**Kick-off: corner TV stand**

Many of our customers live in small rooms where the only place for the television is a corner. They want a low cabinet that fits there, holds their players and hides the clutter. We plan 10,000 a year. It sells on price, so cost matters at every step, but it must have a traditional dark-walnut look.

**The corner**
- The walls meet at 90 degrees, with skirting up to 25 mm thick. The top should still reach both walls.
- The front stands no more than 930 mm from the room's corner, measured on the diagonal.
- Floors are up to 8 mm out. The buyer corrects this with the stand in its place.

**What it holds**
- A 50-inch television up to 1,120 mm wide, which must not overhang the ends. Its feet span 1,000 mm and are 260 mm deep.
- The top lies 500 to 620 mm above the floor and carries 40 kg.
- Two players, one above the other, each 430 mm wide and 170 mm high. They need 390 mm of depth with their plugs. Remote controls must reach them, and plugs 45 mm across must pass out behind.
- Closed storage for discs and controllers. It opens with a pull of 30 N at most.
- Each shelf carries 8 kg and sags no more than 2 mm.

**Safety**
- Empty and not yet fixed to the walls, it must not tip with 400 N pressing down anywhere on the top, right out to the edge.
- Once fixed to the walls, it must withstand a level forward pull of 200 N at the top's front edge.

**Delivery**
- It ships flat, in one parcel. The carrier takes 40 kg and 1,400 mm of length. Packing uses 3 kg and 50 mm of that.
- The buyer needs only screwdrivers, apart from drilling the walls.

Processes and suppliers are open.

# The design

**Fitting a wide television into a corner**

After packing, the carrier leaves me 37 kg and 1,350 mm for the longest piece. The television wants a top at least 1,120 mm wide.

A plain rectangle set across the corner is the simplest cabinet. At 1,120 mm wide its back stands 560 mm from the corner, and the players need another 390 mm. That makes 950 mm before any boards, over the 930 allowed. A triangle uses the corner best, but feet that span 1,000 mm and are 260 mm deep need a front of 2 × (500 + 260) = 1,520 mm, which is too long to ship.

So the top has six sides. It is 1,213 mm wide and 508 deep, with straight sides of 230 mm that then run in at 45 degrees to a short rear edge. The front stands 606.5 + 230 = 836.5 mm from the corner. Where the television's feet end, 500 mm from the middle, the top is still 230 + 106.5 = 336.5 mm deep. The case is set in under the top, so its angled backs stay 44 mm off the walls and clear the skirting. The open corner behind takes the cables.

**Carrying the set without a thick top**

One open bay across the whole width would let remote signals in everywhere. But the top would then span 1,059 mm between the sides, and 40 kg in its middle would bend a 15 mm MDF board by 392 × 1059³ / (48 × 2500 × 142,900) = 27 mm. Two dividers cut the span to 513 mm and the sag to about 3 mm, before the trim glued underneath helps. If only a 200 mm strip of the top carries that load, the stress is 392 × 513 / 4 / 7,500 = 6.7 MPa. I expect MDF to take about 20.

The dividers also settle the layout: an open middle bay for the players and a closed bay on each side. The middle opening is 463 mm wide between its stiles. Its shelf leaves 225 mm below and 200 mm under the upper rail. A 55 mm cable hole lies behind each level.

The boards that carry load are 15 mm. There are nearly 2.3 m² of them, about 25 kg of a 33 kg stand. Going to 18 mm adds 5 kg and breaks the parcel limit, while 12 mm leaves no floor under a 12 mm cam bore. MDF takes clean bevels and comes faced with printed walnut paper, which gives the look cheaply. The posts, bay stiles, upper rail and foot blocks are pine wrapped in the same paper.

The centre shelf is 509 by 430 mm. With 8 kg spread over it, it sags 5 × 78.5 × 509³ / (384 × 2500 × 120,900) = 0.45 mm, so it needs no middle support. All three shelves lie loose on 5 mm pins, with three heights at a pitch of 32 mm.

**Keeping it on its feet**

Three feet never rock, which is tempting on a bad floor. I put the centre of gravity about 199 mm behind the case front. With both front posts and one middle rear foot, that point lies 197 mm inside the tipping line and the top's rear corner 219 mm outside it. The stand then tips at 324 × 197 / 219 = 290 N, and the brief asks for 400.

I use eight supports: the two posts and six blocks under the bottom, placed by the dividers, the side corners and the rear corners. The worst place is still a rear corner of the top, but it now takes 324 × 338 / 86 = about 1,270 N.

Each support has an M6 levelling glide rated for 50 kg. The front two turn by their pads, with that corner eased up. The hidden six have slotted studs, reached with a screwdriver through holes in the bottom. A 25 mm stud in a 13 mm insert can run out 12 mm with all its thread still engaged.

Forward pull is different. The tipping line lies under the front pads, 190 mm ahead of the centre of gravity, so an unfixed stand goes over at 324 × 190 / 559 = 110 N at the top. Ballast would break the mass limit, so I tie the stand to both walls with webbing straps rated for 500 N. At 200 N of pull the straps share (200 × 559 − 324 × 190) / (474 × 0.85) = 125 N. That counts on the feet gripping the floor. On a slippery one the straps take the whole pull, 200 / 0.85 = 235 N, and even one alone still has a margin of two.

**Doors that look panelled and stay cheap**

Milling a recess into a slab door would cut through the paper. I build frames from one wrapped, bevelled moulding 46 mm wide, with a separate 4 mm panel in a groove. The members butt together on dowels, and only the 8 mm bevels are mitred.

The groove starts 40 mm from the outer edge. A 35 mm hinge cup set 5 mm in would reach it, so I take 26 mm cups. The hinge pivot lies 11.8 mm from the post and the farthest corner of the door swings at 11.0, which leaves 0.8 mm. That is tight, and it relies on the hinge's adjustment.

A 2 kg magnetic catch holds each door. The pulls are zinc die castings on 128 mm centres, with 20 mm of finger room. At 20,000 a year a die is worth having. It asks for draft, cored legs and a parting line just behind the face. They are plated antique brass to suit the walnut.

**Making and joining it**

The six-sided boards, the notched dividers and the thin centre back are routed and bored. The side shelves are only routed. The sides, the centre shelf and the rear cleat are plain rectangles off the beam saw. The angled backs are sawn with the blade tilted, and their holes are symmetrical, so one piece serves both sides. Trim, rails and posts are cut from wrapped lengths of constant section. Visible cut edges of the top, shelves and dividers get a 1 mm ABS band.

Sixteen cams with bolts, bought in, draw the main joints together, and beech dowels take the shear. The bolts have only 11 mm of thread in a 15 mm board. That is the joint I trust least.

The factory glues the posts to the sides, the trim under the top and the door frames, screws the stiles to the dividers, and presses the glides' inserts into the posts and feet. At home the order is:
1. Join the lower rail to the bottom, then add the sides, the feet and the glides.
2. Join the dividers by the upper rail and stand them on the bottom with the angled backs. Screw the dividers and angled backs from below, drive the angled backs' pocket screws from outside, then fit the shelves and doors.
3. Lower the top, lock its cams through the doors, from the bay and from behind, and screw the upper rail to it.
4. Screw on the thin centre back, which squares the case.
5. Fit the straps, push the stand home, level it and draw the straps tight. Only then set the television on the top.

**Check against the brief**

- Front to corner: met, 836.5 mm.
- Skirting: met, 44 mm of room with the top touching both walls.
- Floor 8 mm out: met, 12 mm of travel.
- Television on the top: met, 1,213 mm wide and 336.5 mm deep at its feet.
- Top height: met, 559 mm with the glides in and 571 with them out.
- 40 kg on the top: met by calculation when new, 6.7 MPa against about 20. The cam joints are to be tested, and so is the top's creep with the load left in its middle.
- Remote controls: met, the bay is open in front.
- Players: met, with an opening 460 mm wide between the stiles' screw caps, at least 200 mm high with the shelf at its middle height, and 433 mm of depth above the shelf.
- Plugs: met, 55 mm holes.
- Shelves: met when new, 0.45 mm on the widest. Creep is to be tested.
- Closed storage: met, a cupboard on each side.
- Door pull: to be tested. The magnet accounts for about 20 N, and the hinge springs add to it.
- 400 N on the edge: met, about 1,270 N on my estimate of the centre of gravity.
- 200 N forward pull: to be tested. The straps have a margin of at least two, but their bracket screws and the wall plugs are unproven.
- Parcel: met, 33 kg and 1,213 mm.
- Screwdrivers only: met, as the feet ship with the glides' inserts already pressed in. The dowels are glued, so the carton holds a small bottle of glue, and the stand won't come apart again.
- Dark-walnut look: met.
- Cost: not costed. Parts, labour and the pull's die must be priced before release.

The weakness still open is the time before the straps are on. Empty, the stand tips at 110 N of forward pull, or at about 245 N pressed down on the end of an open door. The instructions make the straps compulsory, but nothing in the stand stops a buyer from leaving them off, and a child can lean on a door before anyone has fitted them. So before release the order above must change: the doors, like the television, must go on only after the straps are tight. By then the top covers the cupboards, but the hinges can still be screwed to the sides from the front, with the door held open. Hinges that clip onto plates would spare the buyer from holding the door up meanwhile, but I have yet to find one for a 26 mm cup, with a stop of its own that ends the swing before the door strikes the arm. The model still lacks the new order.

design.py (build123d, millimetres) builds the pieces and their assembly, and ends with product, the parts list, where each made piece names the folder of its shop programs. Its other words: bodies: what moves as one, the first standing still; joins: how the copies of a body hold; joints: a tree, each at 0 in the pose drawn; holds_by: the pair that keeps a setting, or hand, or load; flexible: thin and springy; stops: copies that meet at the end of a range; order: each copy with the way it comes from, and how far; show: about six seconds of the product at work; comes_out: pulls right out; in_place: wound, tied or threaded where it sits; carries: the load of its use; yearly: how many are made in a year; spec: the ratings, loads, sizes and flows of such a product; aside: pushed off its place meanwhile. Part 1 of 2:

FILE: design.py
"""Corner TV stand, ready to assemble: an open bay between two inset doors."""
from math import atan2, degrees, hypot, radians, sqrt, tan

from build123d import *


# Case
WIDTH, DEPTH, HEIGHT = 1213, 508, 559
BOARD = 15  # MDF, over its walnut paper
BAND, BAND_R, CORNER_R = 1, 0.8, 3  # edge band on the cut edges that show; its trimmed edges; where it turns the top's corners
EASE = 1  # radius on edges that a hand meets
TOP_SIDE, OVERHANG = 230, 35  # behind its straight sides the top runs in at 45 degrees
REAR = 465  # depth of the case, whose front lies on y = 0
MOULD_INSET, MOULD_BEVEL = 6, 10
POST_W, POST_D = 42, 40
LOWER_RAIL_H, TOE = 40, 18
PAD_D, PAD_H = 22, 6
BAY_W, STILE_W, STILE_D = 463, 25, 30  # the upper rail has the stiles' section
CAP_PITCH, CAP_D, CAP_RISE = 179, 10, 1.5
CABLE_D, CABLE_PITCH = 55, 292
SHELF_FRONT = 32
SHELF_PLAY, BACK_T, MOULD_W, CLEAT_W, LOWER_RAIL_T, NOTCH_R = 2, 3, 80, 60, 22, 7
ANGLED_LAND, POCKET_WEB = 2, 5  # blunts the bevelled edges of the angled backs; wood under a pocket screw's head
FOOT_W, FOOT_CIRCLE, FOOT_SCREWS = 60, 40, 3
FEET = [(305, 115), (476, 200), (230, 432)]  # right half: by the divider, at the side corner, at the rear corner

# Doors and pulls
GAP, FRAME_W, BEVEL_W, BEVEL_ANGLE, SEAM = 3, 46, 8, 30, 0.8
RELIEF = 1.5  # the hinge stile's rear edge is chamfered to swing clear of the post
PANEL_T, PANEL_PLAY, GROOVE_W, GROOVE_DEPTH, GROOVE_LIP = 4, 0.5, 4.5, 6, 3.5
PULL_L, PULL_W, PULL_H, PULL_LEG, PULL_R = 148, 14, 24, 20, 1.5
PULL_BAR, PULL_ROOT_R, PULL_DRAFT, CORE_DRAFT = 4, 2, 1, 1.5
CORE_L, CORE_W, CORE_PITCH, CORE_DEPTH, CORE_R = 10, 4.5, 11.5, 20, 0.5  # pockets in the legs
PULL_THREAD_L, TAP_DRILL, TAP_DRILL_L = 12, 3.3, 14  # M4

# Fittings
CAM_D, CAM_DEPTH, CAM_REACH = 15, 12, 34  # 15 mm cam for a 34 mm bolt
CAM_TURN, CAM_ARC = 85, 200  # it meets the head after the first angle; its slot runs on to the second
BOLT_BORE, BOLT_PILOT, BOLT_THREAD, BOLT_THREAD_L, BOLT_HEAD, BOLT_NECK = 8, 5, 6.2, 11, 6.8, 4
DOWEL_D, DOWEL_L = 6, 30
SPARE = 1  # at the floor of a hole, and at sawn ends that must not bind
BITE, FOOT_BITE = 10, 12  # of dowels and of foot screws in a board's face
SCREWS = {"Case screw": (4, 40), "Foot screw": (4, 40), "Trim screw": (3.5, 25), "Back screw": (3.5, 16), "Plate screw": (3.5, 16),
          "Cup screw": (3.5, 12), "Strike screw": (3, 12), "Catch screw": (2.9, 13), "Pull screw": (4, 25), "Wall screw": (4.2, 45)}
PAN_HEADS = {"Back screw": (6.6, 2.9, 2.8), "Catch screw": (5.5, 2.4, 2.3), "Pull screw": (8, 3.1, 0.5), "Wall screw": (8, 3.5, 3.4)}  # head, its height, point
PILOT, SINK_D, DRILL_POINT = {2.9: 2, 3: 2, 3.5: 2.5, 4: 2.8}, 8, 118
CLEAR, SLIP = 0.5, 0.3  # play of a screw, and of a cam or cup in its bore
CAP_SHANK, CAP_RIB = 6, 0.2  # a cap's ribs are so much larger than the counterbore
BARB = 0.1
PIN_D, PIN_DEPTH, PITCH, PIN_ROW = 5, 9.5, 32, (-1, 0, 1)  # shelf holes of System 32 size and pitch
CUP_D, CUP_DEPTH, CUP_IN, CUP_SCREW_IN, CUP_PITCH = 26, 11.5, 22, 27, 38  # 26 mm cup hinge
PLATE_BACK, PLATE_L, PLATE_T, HINGE_HOLE = 37, 38, 5, 4.2  # System 32 hinge plate
PIVOT_IN, PIVOT_DEPTH, HINGE_PITCH, SWING = 11.8, 7.6, 320, 95
CATCH_IN, CATCH_H, CATCH_D, CATCH_EAR, CATCH_PITCH = 18, 16, 14, 3, 30
STRIKE_L, STRIKE_W, STRIKE_T, STRIKE_DROPS = 40, 26, 1.5, (21, 37)
STUD_D, STUD_L, INSERT_D, INSERT_L, INSERT_FLANGE = 6, 25, 9, 12, 1  # M6 leveller
KEY_D = 10  # hole in the bottom, through which a screwdriver sets a foot's leveller
BRACKET_W, BRACKET_T, BRACKET_PITCH, BAR_D, BAR_H = 16, 4, 42, 6, 10.5  # anti-tip bracket and the bar that takes its strap
STRAP_W, STRAP_T, STRAP_RUN, STRAP_DROP = 20, 1.2, 100, 70  # the strap runs so far back along the wall, so far under the top
PLUG_D, PLUG_L, PLUG_BORE = 6, 35, 3.2  # wall plug

# Where the fittings sit
SIDE_MID, SIDE_ENDS = (116,), (72, 160)  # y
DIVIDER_FIXINGS, DIVIDER_DOWELS = (101, 389), (133, 357)  # y
ANGLED_FIXINGS, ANGLED_DOWELS = (-112, 112), (-80, 80)  # from the middle
POST_DOWELS, BACK_SCREWS_Z, POCKETS_Z = (-200, 0, 200), (-160, 0, 160), (-80, 80)  # from mid-height
RAIL_DOWELS, BACK_SCREWS_X, FRONT_SCREWS, BAY_SCREW = (130, 400), (60, 190), (100, 450), 125  # x
BAY_PINS, JAMB_PINS, SIDE_PINS = (69, 421), (50, 405), (50, 152)  # y, near the corners of each shelf
SIDE_SCREWS, STILE_DOWELS, FRONT_SCREW_Y = (70, 160), (8, 22), 36  # y
RAIL_BOLT, RAIL_DOWEL, FRAME_DOWELS = 13, 30, (10, 26)  # from a rail's edge

# Sizes that follow
RAIL_Z = PAD_H + TOE
DECK = RAIL_Z + LOWER_RAIL_H
UNDER = DECK - BOARD
CEILING = HEIGHT - BOARD
SOFFIT = CEILING - BOARD
MID = (DECK + SOFFIT) / 2
SHELF_Z = MID - BOARD / 2
PIN_Z = SHELF_Z - PIN_D / 2
SIDE_X = WIDTH / 2 - OVERHANG - POST_W
DIVIDER_X = BAY_W / 2 + STILE_W
JAMB_X = DIVIDER_X + BOARD
RUN = SIDE_X - DIVIDER_X
SIDE_REAR = REAR - RUN
ANGLED_END = RUN / sqrt(2)  # its bevels lie on the side's rear edge and on the divider
ANGLED_EDGE = [(ANGLED_END + ANGLED_LAND - BOARD, -BOARD / 2), (ANGLED_END, BOARD / 2 - ANGLED_LAND), (ANGLED_END - ANGLED_LAND, BOARD / 2)]
ANGLED_SECTION = ANGLED_EDGE + [(-x, y) for x, y in reversed(ANGLED_EDGE)]
WALL_GAP = (WIDTH / 2 + TOP_SIDE - OVERHANG - JAMB_X - REAR) / sqrt(2) - ANGLED_LAND  # behind an angled back, when the top meets the wall
MOULD_X, MOULD_Y = WIDTH / 2 - MOULD_INSET, MOULD_INSET - OVERHANG
MOULD_SECTION = [(0, BOARD), (0, MOULD_BEVEL), (MOULD_BEVEL, 0), (MOULD_W, 0), (MOULD_W, BOARD)]
SIDE_MOULD_L = SIDE_REAR - MOULD_Y - SPARE
DOOR_W, DOOR_H = SIDE_X - JAMB_X - 2 * GAP, SOFFIT - DECK - 2 * GAP
FLAT_W = FRAME_W - BEVEL_W
BEVEL_DEPTH = BEVEL_W * tan(radians(BEVEL_ANGLE))
FRAME_SECTION = [(0, 0), (FRAME_W, 0), (FRAME_W, BOARD - BEVEL_DEPTH), (FLAT_W, BOARD), (SEAM, BOARD), (0, BOARD - SEAM)]
DOOR_RAIL_L = DOOR_W - 2 * FLAT_W
SHELF_W, SIDE_SHELF_W = 2 * (DIVIDER_X - SHELF_PLAY), SIDE_X - JAMB_X - 2 * SHELF_PLAY
PULL_PITCH = PULL_L - PULL_LEG  # the standard 128 mm centres
PULL_PARTING = PULL_H - PULL_R
X, Y, Z = Vector(1, 0, 0), Vector(0, 1, 0), Vector(0, 0, 1)
BOTH = RIGHT, LEFT = 1, -1
ON, BELOW = (Align.CENTER, Align.CENTER, Align.MIN), (Align.CENTER, Align.CENTER, Align.MAX)


def seat(x, y, z, out, toward=None):
    """A fitting's place: its z points out of the wood; a cam bolt's x points toward the cam's face."""
    return Plane(origin=(x, y, z), x_dir=toward, z_dir=out).location


def opposite(place):
    """The place of a mirrored piece in the left half."""
    (x, y, z), (a, b, c) = place.position, place.orientation
    return Location((-x, y, z), (a, -b, -c))


def both_sides(seats):
    return seats + [opposite(s) * Rot(0, 0, 180) for s in seats]


def both_doors(*places):
    """The left door is the right one, turned end for end."""
    return [*places, *[Pos(0, 0, 2 * MID) * Rot(0, 180, 0) * p for p in places]]


# Origins of the pieces; of a pair, the right-hand one
DOOR = Pos((JAMB_X + SIDE_X) / 2, BOARD, MID) * Rot(90, 0, 0)  # middle of its back; y up, z to the front
AT = {
    "Top": Pos(0, -OVERHANG, CEILING),
    "Front moulding": Pos(0, MOULD_Y, SOFFIT),
    "Side moulding": Pos(MOULD_X, MOULD_Y, SOFFIT) * Rot(0, 0, 90),
    "Rear cleat": Pos(0, REAR - CLEAT_W / 2, SOFFIT),
    "Bottom": Pos(0, 0, UNDER),
    "Lower rail": Pos(0, LOWER_RAIL_T / 2, RAIL_Z),
    "Upper rail": Pos(0, STILE_D / 2, SOFFIT - STILE_W),
    "Post": Pos(SIDE_X + POST_W / 2, POST_D / 2, PAD_H),
    "Side": Pos(SIDE_X, POST_D, RAIL_Z),
    "Divider": Pos(DIVIDER_X, 0, DECK),
    "Bay stile": Pos(DIVIDER_X - STILE_W / 2, STILE_D / 2, MID),
    "Angled back": Pos(JAMB_X + RUN / 2, REAR - RUN / 2, DECK) * Rot(0, 0, -45) * Pos(0, ANGLED_LAND - BOARD / 2),
    "Centre back": Pos(0, REAR, MID),
    "Centre shelf": Pos(0, SHELF_FRONT, SHELF_Z),
    "Side shelf": Pos(JAMB_X + SHELF_PLAY, SHELF_FRONT, SHELF_Z),
    "Hinge stile": DOOR * Pos(DOOR_W / 2, 0) * Rot(0, 0, 90),
    "Pull stile": DOOR * Pos(-DOOR_W / 2, 0) * Rot(0, 0, -90),
    "Catch": seat(JAMB_X + GAP + CATCH_IN, BOARD + STRIKE_T, SOFFIT, -Z, Y),
    "Strike": seat(JAMB_X + GAP + CATCH_IN, BOARD, SOFFIT, Y, -Z)}
DOOR_RAILS = both_doors(*[DOOR * Rot(0, 0, a) * Pos(0, -DOOR_H / 2) for a in (0, 180)])
HINGES = [seat(SIDE_X, BOARD, MID + s * HINGE_PITCH / 2, -X, Y) for s in BOTH]
FOOT_PLACES = [Pos(s * x, y, PAD_H) for s in BOTH for x, y in FEET]
LEVELLERS = both_sides([AT["Post"]]) + FOOT_PLACES
BRACKET = AT["Angled back"] * seat(0, BOARD / 2, CEILING - STRAP_DROP - DECK, Y, -X)  # y upright, x toward the room's corner
WALL_BRACKET = BRACKET * Pos(STRAP_RUN, 0, WALL_GAP) * Rot(0, 180, 0)
STRAP_RISE = WALL_GAP - 2 * BAR_H
STRAP = BRACKET * Pos(STRAP_RUN / 2, 0, WALL_GAP / 2) * Rot(0, -degrees(atan2(STRAP_RISE, STRAP_RUN)), 0)

# Seats in a piece's own coordinates
FOOT_SEATS = [Rot(0, 0, 360 * k / FOOT_SCREWS) * seat(0, -FOOT_CIRCLE / 2, UNDER + FOOT_BITE - SCREWS["Foot screw"][1] - PAD_H, -Z) for k in range(FOOT_SCREWS)]
BRACKET_SEATS = [seat(0, s * BRACKET_PITCH / 2, BRACKET_T, Z) for s in BOTH]
FRAME_SEATS = [seat(s * DOOR_RAIL_L / 2, y, BOARD / 2, X * s) for s in BOTH for y in FRAME_DOWELS]
PULL_SEATS = [seat(s * PULL_PITCH / 2, FLAT_W / 2, 0, -Z) for s in BOTH]
PLATE_SEATS = [seat(PLATE_BACK, s * PITCH / 2, PLATE_T, Z) for s in BOTH]
CUP_SEATS = [seat(SCREWS["Cup screw"][0] / 2, s * CUP_PITCH / 2, CUP_SCREW_IN, X) for s in BOTH]


def on_side(ys):
    return [seat(SIDE_X + BOARD / 2, y, SOFFIT, -Z, -X) for y in ys]


def on_divider(ys, z, out):
    """Its cams open into the bay."""
    return [seat(DIVIDER_X + BOARD / 2, y, z, out, -X) for y in ys]


def on_angled(xs, z, out):
    """Its cams open to the outside."""
    return [AT["Angled back"] * seat(x, 0, z - DECK, out, Y) for x in xs]


# The fittings of the right half: kind, the piece it is driven into, the piece it holds, seats
FITTINGS = [
    ("Cam bolt", "Side moulding", "Side", on_side(SIDE_MID)),
    ("Cam bolt", "Top", "Divider", on_divider(DIVIDER_FIXINGS, CEILING, -Z)),
    ("Cam bolt", "Top", "Angled back", on_angled(ANGLED_FIXINGS, CEILING, -Z)),
    ("Cam bolt", "Side", "Bottom", [seat(SIDE_X, y, DECK - BOARD / 2, -X, -Z) for y in SIDE_ENDS]),
    ("Cam bolt", "Post", "Lower rail", [seat(SIDE_X, LOWER_RAIL_T - BOARD / 2, RAIL_Z + RAIL_BOLT, -X, Y)]),
    ("Dowel", "Side moulding", "Side", on_side(SIDE_ENDS)),
    ("Dowel", "Top", "Divider", on_divider(DIVIDER_DOWELS, CEILING, -Z)),
    ("Dowel", "Top", "Angled back", on_angled(ANGLED_DOWELS, CEILING, -Z)),
    ("Dowel", "Bottom", "Divider", on_divider(DIVIDER_DOWELS, DECK, Z)),
    ("Dowel", "Bottom", "Angled back", on_angled(ANGLED_DOWELS, DECK, Z)),
    ("Dowel", "Side", "Bottom", [seat(SIDE_X, y, DECK - BOARD / 2, -X) for y in SIDE_MID]),
    ("Dowel", "Post", "Lower rail", [seat(SIDE_X, LOWER_RAIL_T / 2, RAIL_Z + RAIL_DOWEL, -X)]),
    ("Dowel", "Post", "Side", [seat(SIDE_X + BOARD / 2, POST_D, MID + z, Y) for z in POST_DOWELS]),
    ("Dowel", "Lower rail", "Bottom", [seat(x, LOWER_RAIL_T, DECK - BOARD / 2, Y) for x in RAIL_DOWELS]),
    ("Dowel", "Bay stile", "Upper rail", [seat(BAY_W / 2, y, SOFFIT - STILE_W / 2, -X) for y in STILE_DOWELS]),
    ("Case screw", "Divider", "Bottom", on_divider(DIVIDER_FIXINGS, UNDER, -Z)),
    ("Case screw", "Angled back", "Bottom", on_angled(ANGLED_FIXINGS, UNDER, -Z)),
    ("Trim screw", "Top", "Front moulding", [seat(x, FRONT_SCREW_Y, SOFFIT, -Z) for x in FRONT_SCREWS]),
    ("Trim screw", "Top", "Side moulding", [seat(MOULD_X - MOULD_W / 2, y, SOFFIT, -Z) for y in SIDE_SCREWS]),
    ("Trim screw", "Top", "Rear cleat", [seat(BAY_SCREW, REAR - CLEAT_W / 2, SOFFIT, -Z)]),
    ("Trim screw", "Front moulding", "Upper rail", [seat(BAY_SCREW, STILE_D / 2, SOFFIT - BOARD, -Z)]),
    ("Trim screw", "Divider", "Bay stile", [seat(DIVIDER_X - BOARD, STILE_D / 2, MID + k * CAP_PITCH, -X) for k in (-1, 0, 1)]),
    ("Screw cap", "Bay stile", None, [seat(BAY_W / 2, STILE_D / 2, MID + k * CAP_PITCH, -X) for k in (-1, 0, 1)]),
    ("Back screw", "Divider", "Centre back", [seat(DIVIDER_X + BOARD / 2, REAR + BACK_T, MID + z, Y) for z in BACK_SCREWS_Z]),
    ("Back screw", "Bottom", "Centre back", [seat(x, REAR + BACK_T, DECK - BOARD / 2, Y) for x in BACK_SCREWS_X]),
    ("Back screw", "Rear cleat", "Centre back", [seat(x, REAR + BACK_T, SOFFIT + BOARD / 2, Y) for x in BACK_SCREWS_X]),
    ("Back screw", "Side", "Angled back", [seat(SIDE_X + BOARD / 2, SIDE_REAR + POCKET_WEB, MID + z, Y) for z in POCKETS_Z]),
    ("Back screw", "Divider", "Angled back", [seat(JAMB_X + POCKET_WEB, REAR - BOARD / 2, MID + z, X) for z in POCKETS_Z]),
    ("Back screw", "Angled back", "Strap bracket", [BRACKET * s for s in BRACKET_SEATS]),
    ("Wall screw", "Wall plug", "Wall bracket", [WALL_BRACKET * s for s in BRACKET_SEATS]),
    ("Shelf pin", "Divider", "Centre shelf", [seat(DIVIDER_X, y, PIN_Z, -X) for y in BAY_PINS]),
    ("Shelf pin", "Divider", "Side shelf", [seat(JAMB_X, y, PIN_Z, X) for y in JAMB_PINS]),
    ("Shelf pin", "Side", "Side shelf", [seat(SIDE_X, y, PIN_Z, -X) for y in SIDE_PINS]),
    ("Plate screw", "Side", "Hinge arm", [hinge * s for hinge in HINGES for s in PLATE_SEATS]),
    ("Cup screw", "Hinge stile", "Hinge cup", [hinge * s for hinge in HINGES for s in CUP_SEATS]),
    ("Pull screw", "Pull", None, [AT["Pull stile"] * s for s in PULL_SEATS]),
    ("Strike screw", "Pull stile", "Strike", [AT["Strike"] * Pos(x, 0, STRIKE_T) for x in STRIKE_DROPS]),
    ("Catch screw", "Front moulding", "Catch", [AT["Catch"] * Pos(CATCH_D / 2, s * CATCH_PITCH / 2, CATCH_EAR) for s in BOTH])]


def seats_of(kind):
    return both_sides([s for row in FITTINGS if row[0] == kind for s in row[3]])


def bore(seats, d, depth=None):
    with Locations(*seats):
        Hole(d / 2, depth)


def countersink(seats, screw):
    """Clearance holes for countersunk screws; a head that lies below the face gets a counterbore."""
    d = SCREWS[screw][0]
    with Locations(*seats), Locations((0, 0, SINK_D / 2 - d)):
        CounterSinkHole((d + CLEAR) / 2, SINK_D / 2, counter_sink_angle=90)


def pocket(seats, screw):
    """Pockets for pan-head screws, whose rims bed on the cone that the drill leaves."""
    rise = (SINK_D - PAN_HEADS[screw][0]) / 2 / tan(radians(DRILL_POINT / 2))
    with Locations(*seats), Locations((0, 0, rise)):
        CounterSinkHole((SCREWS[screw][0] + CLEAR) / 2, SINK_D / 2, counter_sink_angle=DRILL_POINT)


def fitting_holes(piece):
    """Bores the piece for each fitting that goes into it or holds it."""
    for kind, into, held, seats in FITTINGS:
        if piece not in (into, held):
            continue
        if kind == "Shelf pin":
            seats = [Pos(0, 0, k * PITCH) * s for s in seats for k in PIN_ROW]
        if AT[piece].position.X == 0:
            seats = both_sides(seats)
        seats = [AT[piece].inverse() * s for s in seats]
        if kind == "Dowel":
            bore(seats, DOWEL_D, SPARE + (BITE if piece == into else DOWEL_L - BITE))
        elif kind == "Shelf pin":
            bore(seats, PIN_D, PIN_DEPTH)
        elif kind == "Cam bolt" and piece == into:
            bore(seats, BOLT_PILOT, BOLT_THREAD_L + SPARE)
        elif kind == "Cam bolt":
            bore([cam_seat(s) for s in seats], CAM_D, CAM_DEPTH)
            bore(seats, BOLT_BORE, CAM_REACH)
        elif kind in SCREWS and piece == into:
            bore(seats, PILOT[SCREWS[kind][0]], SCREWS[kind][1] + CLEAR)
        elif kind in PAN_HEADS and piece == "Angled back":
            pocket(seats, kind)
        elif kind in PAN_HEADS:
            bore(seats, SCREWS[kind][0] + CLEAR)
        elif kind in SCREWS:
            countersink(seats, kind)


def cam_seat(bolt):
    """The cam of a bolt, turned until it bears on the head; the further turn that tightens it is not drawn"""
    return bolt * Pos(BOARD / 2, 0, CAM_REACH) * Rot(0, 90, 0) * Rot(0, 0, -CAM_TURN)


def hexagon(half, front, corner, rear):
    """A plan whose rear corners are cut off at 45 degrees."""
    right = [(half, front), (half, corner), (half - (rear - corner), rear)]
    return right + [(-x, y) for x, y in reversed(right)]


def left_hand(part):
    return mirror(part, Plane.YZ)


# Case
def top_plan():
    with BuildSketch() as plan:
        Polygon(*hexagon(WIDTH / 2, 0, TOP_SIDE, DEPTH), align=None)
        fillet(vertices(), CORNER_R)
    return plan.sketch


def make_top():
    with BuildPart() as top:
        with BuildSketch():
            offset(top_plan(), -BAND)
        extrude(amount=BOARD)
        fitting_holes("Top")
    return top.part


def make_front_moulding():
    with BuildPart() as moulding:
        with BuildSketch(Plane.YZ):
            Polygon(*MOULD_SECTION, align=None)
        extrude(amount=MOULD_X, both=True)
        for s in BOTH:
            split(bisect_by=Plane((s * MOULD_X, 0, 0), z_dir=(-s, -1, 0)))
        fitting_holes("Front moulding")
    return moulding.part


def make_side_moulding_right():
    with BuildPart() as moulding:
        with BuildSketch(Plane.YZ):
            Polygon(*MOULD_SECTION, align=None)
        extrude(amount=SIDE_MOULD_L)
        split(bisect_by=Plane((0, 0, 0), z_dir=(1, -1, 0)))
        fitting_holes("Side moulding")
    return moulding.part


def make_side_moulding_left():
    return left_hand(make_side_moulding_right())


def make_rear_cleat():
    with BuildPart() as cleat:
        Box(2 * (DIVIDER_X - SPARE), CLEAT_W, BOARD, align=ON)
        fitting_holes("Rear cleat")
    return cleat.part


def make_bottom():
    with BuildPart() as bottom:
        with BuildSketch():
            Polygon(*hexagon(SIDE_X, LOWER_RAIL_T, SIDE_REAR + BOARD + ANGLED_LAND * sqrt(2), REAR), align=None)
        extrude(amount=BOARD)
        fitting_holes("Bottom")
        d, length = SCREWS["Foot screw"]
        bore([AT["Bottom"].inverse() * foot * s for foot in FOOT_PLACES for s in FOOT_SEATS], PILOT[d], length + CLEAR)
        bore([AT["Bottom"].inverse() * foot for foot in FOOT_PLACES], KEY_D)
    return bottom.part

def make_lower_rail():
    with BuildPart() as rail:
        Box(2 * SIDE_X, LOWER_RAIL_T, LOWER_RAIL_H, align=ON)
        fillet(edges().filter_by(Axis.X), EASE)
        fitting_holes("Lower rail")
    return rail.part


def make_upper_rail():
    with BuildPart() as rail:
        Box(BAY_W, STILE_D, STILE_W, align=ON)
        fillet(edges().filter_by(Axis.X), EASE)
        fitting_holes("Upper rail")
    return rail.part

def make_post_right():
    with BuildPart() as post:
        Box(POST_W, POST_D, SOFFIT - PAD_H, align=ON)
        fillet(edges().filter_by(Axis.Z), EASE)
        Hole(INSERT_D / 2, STUD_L + SPARE)
        fitting_holes("Post")
    return post.part


def make_post_left():
    return left_hand(make_post_right())


def make_side_right():
    with BuildPart() as side:
        Box(BOARD, SIDE_REAR - POST_D, SOFFIT - RAIL_Z, align=Align.MIN)
        fitting_holes("Side")
    return side.part


def make_side_left():
    return left_hand(make_side_right())


def make_divider_right():
    notch, high, low = MOULD_Y + MOULD_W + NOTCH_R, CEILING - DECK, SOFFIT - DECK
    with BuildPart() as divider:
        with BuildSketch(Plane.YZ):
            Polygon((BAND, 0), (REAR, 0), (REAR, high), (notch, high), (notch, low), (BAND, low), align=None)
            fillet(vertices().sort_by_distance((notch, low))[0], NOTCH_R)
        extrude(amount=BOARD)
        fitting_holes("Divider")
    return divider.part


def make_divider_left():
    return left_hand(make_divider_right())


def make_bay_stile():
    with BuildPart() as stile:
        Box(STILE_W, STILE_D, SOFFIT - DECK)
        fillet(edges().filter_by(Axis.Z), EASE)
        fitting_holes("Bay stile")
    return stile.part


def make_angled_back():
    with BuildPart() as back:
        with BuildSketch():
            Polygon(*ANGLED_SECTION, align=None)
        extrude(amount=CEILING - DECK)
        fitting_holes("Angled back")
    return back.part


def make_centre_back():
    with BuildPart() as back:
        with BuildSketch(Plane.XZ):
            Rectangle(2 * JAMB_X, CEILING - UNDER)
            with GridLocations(0, CABLE_PITCH, 1, 2):
                Circle(CABLE_D / 2, mode=Mode.SUBTRACT)
        extrude(amount=-BACK_T)
        fitting_holes("Centre back")
    return back.part


def make_centre_shelf():
    with BuildPart() as shelf, Locations((0, BAND)):
        Box(SHELF_W, REAR - SHELF_FRONT - BAND - SHELF_PLAY, BOARD, align=(Align.CENTER, Align.MIN, Align.MIN))
    return shelf.part


def make_side_shelf():
    deep = round(REAR - SHELF_FRONT - SHELF_PLAY - (BOARD - ANGLED_LAND + SHELF_PLAY) * sqrt(2))
    with BuildPart() as shelf:
        with BuildSketch():
            Polygon((0, BAND), (SIDE_SHELF_W, BAND), (SIDE_SHELF_W, deep - SIDE_SHELF_W), (0, deep), align=None)
        extrude(amount=BOARD)
    return shelf.part


def make_foot():
    with BuildPart() as foot:
        Box(FOOT_W, FOOT_W, UNDER - PAD_H, align=ON)
        Hole(INSERT_D / 2)
        countersink(FOOT_SEATS, "Foot screw")
    return foot.part


# Doors
def door_member(length):
    """A length of the frame's moulding, back down, its outer edge on y = 0, grooved for the panel."""
    with BuildPart() as member:
        with BuildSketch(Plane.YZ):
            Polygon(*FRAME_SECTION, align=None)
            with Locations((FRAME_W - GROOVE_DEPTH, GROOVE_LIP)):
                Rectangle(GROOVE_DEPTH, GROOVE_W, align=Align.MIN, mode=Mode.SUBTRACT)
        extrude(amount=length / 2, both=True)
    return member.part


def door_stile():
    """Its bevel is cut away where the rails butt on, and ends in a mitre."""
    end, shoulder = DOOR_H / 2, DOOR_H / 2 - FLAT_W
    with BuildPart() as stile:
        add(door_member(DOOR_H))
        with BuildSketch():
            Polygon((shoulder, FLAT_W), (end, FLAT_W), (end, FRAME_W), (shoulder - BEVEL_W, FRAME_W), align=None)
            mirror(about=Plane.YZ)
        extrude(amount=BOARD, both=True, mode=Mode.SUBTRACT)
        bore([seat(s * (end - x), FLAT_W, BOARD / 2, Y) for s in BOTH for x in FRAME_DOWELS], DOWEL_D, DOWEL_L / 2 + SPARE)
    return stile.part


def make_hinge_stile():
    with BuildPart() as stile:
        add(door_stile())
        split(bisect_by=Plane((0, RELIEF, 0), z_dir=(0, 1, 1)))
        bore([Pos(s * HINGE_PITCH / 2, CUP_IN - GAP) for s in BOTH], CUP_D + SLIP, CUP_DEPTH)
        fitting_holes("Hinge stile")
    return stile.part


def make_pull_stile():
    d, length = SCREWS["Strike screw"]
    with BuildPart() as stile:
        add(door_stile())
        bore(PULL_SEATS, SCREWS["Pull screw"][0] + CLEAR)
        # Pilots for the strike at both ends, so that it serves either door
        bore([Pos(s * (SOFFIT - MID - x), CATCH_IN, -STRIKE_T) for s in BOTH for x in STRIKE_DROPS], PILOT[d], length + CLEAR)
    return stile.part


def make_door_rail():
    with BuildPart() as rail:
        add(door_member(DOOR_RAIL_L))
        with BuildSketch():
            Polygon(*hexagon(DOOR_RAIL_L / 2, 0, FLAT_W, FRAME_W), align=None)
        extrude(amount=BOARD, mode=Mode.INTERSECT)
        for s in BOTH:
            split(bisect_by=Plane((s * (DOOR_RAIL_L / 2 - SEAM), 0, BOARD), z_dir=(-s, 0, -1)))
        bore(FRAME_SEATS, DOWEL_D, DOWEL_L / 2 + SPARE)
    return rail.part


def make_door_panel():
    margin = FRAME_W - GROOVE_DEPTH + PANEL_PLAY
    with BuildPart() as panel:
        Box(DOOR_W - 2 * margin, DOOR_H - 2 * margin, PANEL_T)
    return panel.part


def pull_casting():
    """A flat bar on two cored legs, which stand on z = 0."""
    span, room = PULL_L - 2 * PULL_LEG, PULL_H - PULL_BAR
    with BuildPart() as pull:
        with BuildSketch(Plane.XY.offset(PULL_PARTING)) as outline:
            RectangleRounded(PULL_L, PULL_W, PULL_R)
        extrude(amount=PULL_H - PULL_PARTING, taper=PULL_DRAFT)
        fillet(edges().group_by(Axis.Z)[-1], EASE)
        extrude(-outline.face().moved(Pos(0, 0, PULL_PARTING)), amount=PULL_PARTING, taper=PULL_DRAFT)
        with BuildSketch(Plane.XZ):  # room for the fingers
            Trapezoid(span + 2 * room * tan(radians(CORE_DRAFT)), room, 90 - CORE_DRAFT, align=(Align.CENTER, Align.MIN))
            fillet(vertices().group_by(Axis.Y)[-1], PULL_ROOT_R)
        extrude(amount=PULL_W, both=True, mode=Mode.SUBTRACT)
        with BuildSketch(), GridLocations(PULL_PITCH, 0, 2, 1), GridLocations(CORE_PITCH, 0, 2, 1):
            RectangleRounded(CORE_W, CORE_L, PULL_R)
        extrude(amount=CORE_DEPTH, taper=CORE_DRAFT, mode=Mode.SUBTRACT)
        fillet(edges(Select.LAST).group_by(Axis.Z)[-1], CORE_R)
    return pull.part


def make_pull():
    with BuildPart() as pull:
        add(pull_casting())
        with GridLocations(PULL_PITCH, 0, 2, 1):
            Hole(TAP_DRILL / 2, TAP_DRILL_L)
            Hole(SCREWS["Pull screw"][0] / 2, PULL_THREAD_L)
    return pull.part


# Bought parts
def turned(*profile):
    """A round part from (radius, z) points."""
    with BuildPart() as part:
        with BuildSketch(Plane.XZ):
            Polygon((0, profile[0][1]), *profile, (0, profile[-1][1]), align=None)
        revolve(axis=Axis.Z)
    return part.part


def cross_recess(z, length, depth):
    with Locations((0, 0, z)), PolarLocations(0, 2, angular_range=180):
        Box(length, length / 5, depth, align=BELOW, mode=Mode.SUBTRACT)


def make_top_band():
    """It runs once round the top."""
    with BuildPart() as band:
        extrude(top_plan(), amount=BOARD)
        fillet(edges().filter_by(Plane.XY), BAND_R)
        with BuildSketch():
            offset(top_plan(), -BAND)
        extrude(amount=BOARD, mode=Mode.SUBTRACT)
    return band.part


def make_band(length):
    with BuildPart() as band:
        Box(length, BAND, BOARD, align=Align.MIN)
        fillet(edges().filter_by(Axis.X).group_by(Axis.Y)[0], BAND_R)
    return band.part


def make_wood_screw(d, length):
    with BuildPart() as screw:
        add(turned((0.15, -length), (d / 2, 1.2 * d - length), (d / 2, -d / 2), (d, 0)))
        cross_recess(0, d, d / 3)
    return screw.part


def make_pan_screw(kind):
    (d, length), (head_d, head_h, point) = SCREWS[kind], PAN_HEADS[kind]
    with BuildPart() as screw:
        add(turned((d / 2 - point / 2, -length), (d / 2, point - length), (d / 2, 0), (head_d / 2, 0), (head_d / 2, head_h)))
        fillet(edges().sort_by(Axis.Z)[-1], head_h / 2)
        cross_recess(head_h, d, d / 3)
    return screw.part


def make_cam_bolt():
    collar, shank, neck, under, end = 3.75, 3, 25.9, 29.9, 32.4
    with BuildPart() as bolt:
        add(turned((BOLT_THREAD / 2, -BOLT_THREAD_L), (BOLT_THREAD / 2, 0), (collar, 0), (collar, 1.5), (shank, 1.5), (shank, neck - 1),
                   (BOLT_NECK / 2, neck), (BOLT_NECK / 2, under), (BOLT_HEAD / 2, under + 0.5), (BOLT_HEAD / 2, end)))
        cross_recess(end, BOLT_NECK, 1.5)
    return bolt.part


def make_cam():
    track, throw, roof, play = 5, 1.1, 3, 0.6
    with BuildPart() as cam:
        Cylinder((CAM_D - SLIP) / 2, CAM_DEPTH - CLEAR, align=BELOW)
        with Locations((throw, 0, -roof)):  # eccentric track, which draws the bolt's head in
            Cylinder(track, CAM_DEPTH, align=BELOW, mode=Mode.SUBTRACT)
        with Locations((CAM_D / 2, 0, -roof)):  # mouth for the head
            Box(CAM_D, BOLT_HEAD + play, CAM_DEPTH, align=BELOW, mode=Mode.SUBTRACT)
        with BuildSketch(Plane.XZ), Locations((CAM_D / 2, -BOARD / 2)):  # slot for the neck
            Rectangle(2 * track, BOLT_NECK + play)
        revolve(axis=Axis.Z, revolution_arc=CAM_ARC, mode=Mode.SUBTRACT)
        cross_recess(0, CAM_D / 2, roof - 1)
    return cam.part


def make_dowel():
    with BuildPart() as dowel:
        Cylinder(DOWEL_D / 2, DOWEL_L)
        chamfer(edges().filter_by(GeomType.CIRCLE), 0.8)
    return dowel.part


def make_shelf_pin():
    shank, collar, collar_t, inside, outside = PIN_D / 2, 3.5, 1.5, 7.5, 8.5
    return turned((shank, -inside), (shank, 0), (collar, 0), (collar, collar_t), (shank, collar_t), (shank, outside))


def make_screw_cap():
    with BuildPart() as cap:
        Cylinder(CAP_D / 2, CAP_RISE, align=ON)
        fillet(edges().sort_by(Axis.Z)[-1], CAP_RISE - 0.2)
        Cylinder((SINK_D + CAP_RIB) / 2, CAP_SHANK, align=BELOW)
    return cap.part


def make_insert():
    """Its flange bears on the wood, z = 0."""
    with BuildPart() as insert:
        Cylinder((INSERT_D + BARB) / 2, INSERT_L, align=ON)
        Cylinder(INSERT_D, INSERT_FLANGE, align=BELOW)
        Hole(STUD_D / 2)
    return insert.part


def make_leveller():
    with BuildPart() as leveller:
        Cylinder(PAD_D / 2, PAD_H - INSERT_FLANGE, align=BELOW)
        fillet(edges().filter_by(GeomType.CIRCLE), EASE)
        Cylinder(STUD_D / 2, STUD_L, align=ON)
        with Locations((0, 0, STUD_L)):  # slot for a screwdriver
            Box(STUD_D, 1.2, 2, align=BELOW, mode=Mode.SUBTRACT)
    return leveller.part


def make_bracket():
    """Two cheeks on a screwed base carry the bar round which the strap runs."""
    gap, cheek = STRAP_W + SPARE, 4
    with BuildPart() as bracket:
        with BuildSketch():
            SlotOverall(BRACKET_PITCH + BRACKET_W, BRACKET_W, rotation=90)
        extrude(amount=BRACKET_T)
        bore(BRACKET_SEATS, 4.5)
        with GridLocations(0, gap + cheek, 1, 2):
            Box(BRACKET_W, cheek, BAR_H + BAR_D, align=ON)
        fillet(edges().filter_by(Axis.Y).group_by(Axis.Z)[-1], BAR_D)
        with Locations(seat(0, 0, BAR_H, Y)):
            Cylinder(BAR_D / 2, gap)
    return bracket.part


def make_strap():
    """Webbing that is doubled round each bar; its buckle sets the length."""
    span, buckle = hypot(STRAP_RUN, STRAP_RISE), (24, STRAP_W + 6, 7)
    with BuildPart() as strap:
        with BuildSketch(Plane.XZ):
            Rectangle(span, 2 * STRAP_T)
            with GridLocations(span, 0, 2, 1):
                Circle(BAR_D / 2 + STRAP_T)
                Circle(BAR_D / 2, mode=Mode.SUBTRACT)
        extrude(amount=STRAP_W / 2, both=True)
        with Locations((span / 5, 0)):
            Box(*buckle)
    return strap.part


def make_wall_plug():
    with BuildPart() as plug:
        Cylinder(PLUG_D / 2, PLUG_L, align=BELOW)
        Hole(PLUG_BORE / 2)
    return plug.part


def make_hinge_arm():
    """It sits on the side, z = 0; the door's back lies on x = 0."""
    neck, nose, crank, back = PIVOT_IN + 11, -PIVOT_DEPTH - 2.1, PLATE_BACK - 25, PLATE_T + 10
    with BuildPart() as arm:
        with BuildSketch(), Locations((PLATE_BACK, 0)):
            SlotOverall(PITCH + 14, 14, rotation=90)
            Rectangle(PLATE_L, 16)
        extrude(amount=PLATE_T)
        with Locations(*PLATE_SEATS):
            CounterSinkHole(HINGE_HOLE / 2, 3.6, counter_sink_angle=90)
        with Locations((PLATE_BACK - 3, 0, PLATE_T)):
            Box(46, 13, 10, align=ON)
        fillet(edges().filter_by(Axis.X).group_by(Axis.Z)[-1], 1.5)
        with Locations((PLATE_BACK - 17, 0, back), (PLATE_BACK + 8, 0, back)):  # screws that set the door's gap and depth
            Cylinder(3.2, 1.6)
            Box(5, 1, 1.6, mode=Mode.SUBTRACT)
        with BuildSketch(Plane.XZ):
            Polygon((nose, neck), (3, neck), (crank, PLATE_T + 3), (crank, back), (5, neck + 5), (nose, neck + 5), align=None)
            with Locations((nose, PIVOT_IN)):
                Rectangle(1.5, 12, align=Align.MIN)
            with Locations((-PIVOT_DEPTH, PIVOT_IN)):
                Circle(1.5)
                Circle(1.03, mode=Mode.SUBTRACT)
        extrude(amount=3.8, both=True)
    return arm.part


def make_hinge_cup():
    flange, wall, deep = 1.2, 0.6, CUP_DEPTH - SPARE
    with BuildPart() as cup:
        with BuildSketch(Plane.YZ):
            with Locations((0, CUP_IN)):
                Circle(CUP_D / 2 + flange)
            with Locations((0, CUP_SCREW_IN)):
                SlotOverall(CUP_PITCH + 12, 13)
        extrude(amount=flange)
        bore(CUP_SEATS, HINGE_HOLE)
        with Locations(seat(flange, 0, CUP_IN, X)):
            Cylinder(CUP_D / 2, deep + flange, align=BELOW)
            Hole(CUP_D / 2 - wall, deep + 0.7)
        with Locations(seat(-PIVOT_DEPTH, 0, PIVOT_IN, Y)):
            Cylinder(1, 12.4)
    return cup.part


def make_catch():
    """Its poles lie on x = 0."""
    with BuildPart() as catch:
        with BuildSketch(), Locations((CATCH_D / 2, 0)):
            RectangleRounded(CATCH_D - 2, CATCH_PITCH + 10, 3)
            with GridLocations(0, CATCH_PITCH, 1, 2):
                SlotOverall(6, 3.5, mode=Mode.SUBTRACT)
        extrude(amount=CATCH_EAR)
        with Locations((CATCH_D / 2, 0)):
            Box(CATCH_D - 2, 20, CATCH_H, align=ON)
        with Locations((1, 0, 7), (1, 0, 13)):
            Box(2, 16, 1.5)
    return catch.part


def make_strike():
    with BuildPart() as strike:
        with BuildSketch(), Locations((GAP + SPARE, 0)):
            RectangleRounded(STRIKE_L, STRIKE_W, 2, align=(Align.MIN, Align.CENTER))
        extrude(amount=STRIKE_T)
        fitting_holes("Strike")
    return strike.part


def copies(part, places):
    return [place * part for place in places]


def screws(kind):
    return copies(make_pan_screw(kind) if kind in PAN_HEADS else make_wood_screw(*SCREWS[kind]), seats_of(kind))


if __name__ == "__main__":
    assembly = Compound(children=[
        AT["Bottom"] * make_bottom(),  # Bottom-1
        AT["Top"] * make_top(),  # Top-1
        AT["Front moulding"] * make_front_moulding(),  # Front moulding-1
        AT["Side moulding"] * make_side_moulding_right(),  # Side moulding right-1
        opposite(AT["Side moulding"]) * make_side_moulding_left(),  # Side moulding left-1
        AT["Rear cleat"] * make_rear_cleat(),  # Rear cleat-1
        AT["Lower rail"] * make_lower_rail(),  # Lower rail-1
        AT["Upper rail"] * make_upper_rail(),  # Upper rail-1
        AT["Post"] * make_post_right(),  # Post right-1
        opposite(AT["Post"]) * make_post_left(),  # Post left-1
        AT["Side"] * make_side_right(),  # Side right-1
        opposite(AT["Side"]) * make_side_left(),  # Side left-1
        AT["Divider"] * make_divider_right(),  # Divider right-1
        opposite(AT["Divider"]) * make_divider_left(),  # Divider left-1
        *copies(make_bay_stile(), both_sides([AT["Bay stile"]])),  # Bay stile
        *copies(make_angled_back(), [AT["Angled back"], opposite(AT["Angled back"])]),  # Angled back
        AT["Centre back"] * make_centre_back(),  # Centre back-1
        AT["Centre shelf"] * make_centre_shelf(),  # Centre shelf-1
        *copies(make_side_shelf(), both_doors(AT["Side shelf"])),  # Side shelf
        *copies(make_foot(), FOOT_PLACES),  # Foot
        *copies(make_hinge_stile(), both_doors(AT["Hinge stile"])),  # Hinge stile
        *copies(make_pull_stile(), both_doors(AT["Pull stile"])),  # Pull stile
        *copies(make_door_rail(), DOOR_RAILS),  # Door rail
        *copies(make_door_panel(), both_doors(DOOR * Pos(0, 0, GROOVE_LIP + GROOVE_W - PANEL_T / 2))),  # Door panel
        *copies(make_pull(), both_doors(AT["Pull stile"] * Pos(0, FLAT_W / 2, BOARD))),  # Pull
        AT["Top"] * make_top_band(),  # Top band-1
        AT["Centre shelf"] * Pos(-SHELF_W / 2, 0) * make_band(SHELF_W),  # Centre shelf band-1
        *copies(make_band(SIDE_SHELF_W), both_doors(AT["Side shelf"])),  # Side shelf band
        *copies(make_band(SOFFIT - DECK), both_doors(AT["Divider"] * Pos(BOARD, 0) * Rot(0, -90, 0))),  # Divider band
        *copies(make_bracket(), both_sides([BRACKET])),  # Strap bracket
        *copies(make_bracket(), both_sides([WALL_BRACKET])),  # Wall bracket
        *copies(make_strap(), both_sides([STRAP])),  # Strap
        *copies(make_wall_plug(), [s * Pos(0, 0, -BRACKET_T) for s in seats_of("Wall screw")]),  # Wall plug
        *copies(make_hinge_arm(), both_sides(HINGES)),  # Hinge arm
        *copies(make_hinge_cup(), both_sides(HINGES)),  # Hinge cup
        *copies(make_catch(), both_sides([AT["Catch"]])),  # Catch
        *copies(make_strike(), both_sides([AT["Strike"]])),  # Strike
        *copies(make_insert(), LEVELLERS),  # Insert
        *copies(make_leveller(), [s * Pos(0, 0, -INSERT_FLANGE) for s in LEVELLERS]),  # Leveller
        *copies(make_cam_bolt(), seats_of("Cam bolt")),  # Cam bolt
        *copies(make_cam(), map(cam_seat, seats_of("Cam bolt"))),  # Cam
        *copies(make_dowel(), [s * Pos(0, 0, DOWEL_L / 2 - BITE) for s in seats_of("Dowel")]),  # Dowel
        *copies(make_dowel(), [rail * s for rail in DOOR_RAILS for s in FRAME_SEATS]),  # Door dowel

        *copies(make_shelf_pin(), seats_of("Shelf pin")),  # Shelf pin
        *copies(make_screw_cap(), seats_of("Screw cap")),  # Screw cap
        *screws("Pull screw"),  # Pull screw
        *screws("Catch screw"),  # Catch screw
        *copies(make_wood_screw(*SCREWS["Foot screw"]), [foot * s for foot in FOOT_PLACES for s in FOOT_SEATS]),  # Foot screw
        *screws("Case screw"),  # Case screw
        *screws("Trim screw"),  # Trim screw
        *screws("Back screw"),  # Back screw
        *screws("Plate screw"),  # Plate screw

        *screws("Cup screw"),  # Cup screw
        *screws("Strike screw"),  # Strike screw
        *screws("Wall screw"),  # Wall screw
    ])


def copy_of(piece, hand):
    if piece in ("Side moulding", "Post", "Side", "Divider"):
        return f"{piece} {'right' if hand == RIGHT else 'left'}-1"
    single = piece in AT and AT[piece].position.X == 0
    return f"{piece}-{1 if single or hand == RIGHT else 2}"


def named(piece, count, hand=RIGHT):
    return [f"{piece}-{k + 1 + count * (hand == LEFT)}" for k in range(count)]


def fitted(kind, hand, into=None, held=None):
    """Name, seat and the two pieces of each fitting of a kind in one half."""
    rows = [(both_sides([s])[hand == LEFT], a, b) for k, a, b, seats in FITTINGS if k == kind for s in seats]
    return [(name, s, a, b) for name, (s, a, b) in zip(named(kind, len(rows), hand), rows) if into in (None, a) and held in (None, b)]


def put(names, way, travel=60):
    return {"put": [names] if isinstance(names, str) else names, "from": way, "travel": travel}


def drive(kind, into=None, held=None, hands=BOTH, way=1, travel=45):
    """Fittings go in along their axes; with way = -1 a dowel goes into the piece that it holds first."""
    return [put(name, Plane(s).z_dir * way, travel) for hand in hands for name, s, _, _ in fitted(kind, hand, into, held)]


def lock(into, *way_out):
    """Each cam is dropped over its bolt's head and turned."""
    cams = [(name.replace(" bolt", ""), Plane(cam_seat(s))) for hand in BOTH for name, s, _, _ in fitted("Cam bolt", hand, into)]
    return [{"put": [name], "turn": {"at": cam.origin, "axis": cam.z_dir, "angle": CAM_TURN}, "path": [cam.z_dir * 20, *way_out]} for name, cam in cams]


def side_steps(hand):
    steps = [{"put": [copy_of("Post", hand)]}, put(copy_of("Insert", hand), -Z), *drive("Dowel", "Post", hands=[hand]), put(copy_of("Side", hand), Y),
             *drive("Dowel", "Side", hands=[hand]), *drive("Cam bolt", "Post", hands=[hand]), *drive("Cam bolt", "Side", hands=[hand])]
    return [{"group": f"{HAND[hand]} end", "steps": steps}, put(f"@{HAND[hand]} end", X * hand)]


def divider_steps(hand):
    steps = [{"put": [copy_of("Divider", hand)]}, put(copy_of("Divider band", hand), -Y), put(copy_of("Bay stile", hand), -X * hand),
             *drive("Trim screw", "Divider", hands=[hand]), *drive("Screw cap", hands=[hand])]
    return [{"group": f"{HAND[hand]} divider", "steps": steps}, put(f"@{HAND[hand]} divider", X * hand)]


def foot_steps(k):
    """A foot comes with its insert pressed in; the first two inserts are the posts'."""
    return [{"group": f"foot-{k}", "steps": [{"put": [f"Foot-{k}"]}, put(f"Insert-{k + 2}", -Z)]}, put(f"@foot-{k}", -Z)]


def shelf_steps(shelf):
    return [{"group": shelf.lower(), "steps": [{"put": [shelf]}, put(shelf.replace("-", " band-"), -Y)]}, put(f"@{shelf.lower()}", Z, MID)]


def strap_steps(hand):
    """With the stand pulled forward, the strap is threaded through both brackets; it is drawn taut once the stand is home and level."""
    out = X * hand + Y
    return [put(copy_of("Strap bracket", hand), out), *drive("Back screw", held="Strap bracket", hands=[hand]),
            {"group": f"{HAND[hand]} anchor", "steps": [{"put": named("Wall plug", 2, hand)}, put(copy_of("Wall bracket", hand), -out),
                                                        *drive("Wall screw", hands=[hand])]},
            put(f"@{HAND[hand]} anchor", out), {"put": [copy_of("Strap", hand)], "in_place": "threaded"}]


def door_steps(hand):
    rails, dowels = named("Door rail", 2, hand), named("Door dowel", 8, hand)
    return [{"put": [copy_of("Door panel", hand)]}, put(rails[0], -Z * hand), put(rails[1], Z * hand),
            put(dowels[:2] + dowels[6:], X * hand), put(dowels[2:6], -X * hand),
            put(copy_of("Hinge stile", hand), X * hand), put(copy_of("Pull stile", hand), -X * hand),
            put(copy_of("Pull", hand), -Y), *drive("Pull screw", hands=[hand]), put(copy_of("Strike", hand), Y), *drive("Strike screw", hands=[hand]),
            *[put([cup, arm], Y) for cup, arm in zip(named("Hinge cup", 2, hand), named("Hinge arm", 2, hand))], *drive("Cup screw", hands=[hand])]


def hanging_steps(hand):
    way_out = [-X * hand * DOOR_W / 2, -Y * PLATE_BACK * 3 / 4, Z * HEIGHT]
    return [{"group": f"{HAND[hand]} door", "steps": door_steps(hand)}, put(f"@{HAND[hand]} door", -Y, 120),
            *[{"put": [name], "path": way_out} for name, *_ in fitted("Plate screw", hand)]]


def joins(hand):
    rails, dowels = named("Door rail", 2, hand), named("Door dowel", 8, hand)
    return [*[[name, copy_of(piece, hand), "glue"] for name, _, a, b in fitted("Dowel", hand) for piece in (a, b)],
            *[[name, copy_of(a, hand), "press"] for name, _, a, _ in fitted("Screw cap", hand)],
            *[[copy_of(shelf, hand), name, "rests"] for name, _, _, shelf in fitted("Shelf pin", hand)],
            *[[name, rails[k // 4], "glue"] for k, name in enumerate(dowels)],
            *[[name, copy_of("Pull stile" if name in dowels[2:6] else "Hinge stile", hand), "glue"] for name in dowels],
            *[[copy_of("Door panel", hand), rail, "glue"] for rail in rails],
            *[[copy_of(f"{board} band", hand), copy_of(board, hand), "glue"] for board in ("Divider", "Side shelf")],
            *[[copy_of("Strap", hand), copy_of(bracket, hand), "tie"] for bracket in ("Strap bracket", "Wall bracket")],
            [copy_of("Post", hand), copy_of("Side", hand), "glue"], [copy_of("Side moulding", hand), "Top-1", "glue"]]


def thread(male, d, pitch, start, end, x=0):
    return {"male": male, "d": d, "pitch": pitch, "from": [x, 0, start], "to": [x, 0, end]}


def bought(name, material, finish, grams, *threads):
    return {"bought": name, "material": material, "finish": finish, "grams": grams, "threads": list(threads)}


HAND = {RIGHT: "right", LEFT: "left"}
# The walnut is printed paper, which boards and lengths wear before they are cut; it counts in their sizes
STOCK = {("MDF", "board faced with walnut paper"): ["Top", "Rear cleat", "Bottom", "Side right", "Side left", "Divider right", "Divider left", "Angled back",
                                                    "Centre back", "Centre shelf", "Side shelf", "Door panel"],
         ("MDF", "moulding wrapped in walnut paper"): ["Front moulding", "Side moulding right", "Side moulding left", "Lower rail", "Hinge stile", "Pull stile", "Door rail"],
         ("pine", "planed length wrapped in walnut paper"): ["Post right", "Post left", "Bay stile", "Upper rail", "Foot"]}
WALNUT = "#4a382d walnut"
SHELVES = ["Centre shelf-1", *named("Side shelf", 2)]
SIDE_CAMS = {name.replace(" bolt", ""): -X * h for h in BOTH for name, *_ in fitted("Cam bolt", h, "Side moulding")}
CUP_HINGE = "concealed cup hinge 26 mm, inset, self-closing, 95 deg"

product = {
    "name": "Corner TV stand",
    "yearly": 10000,
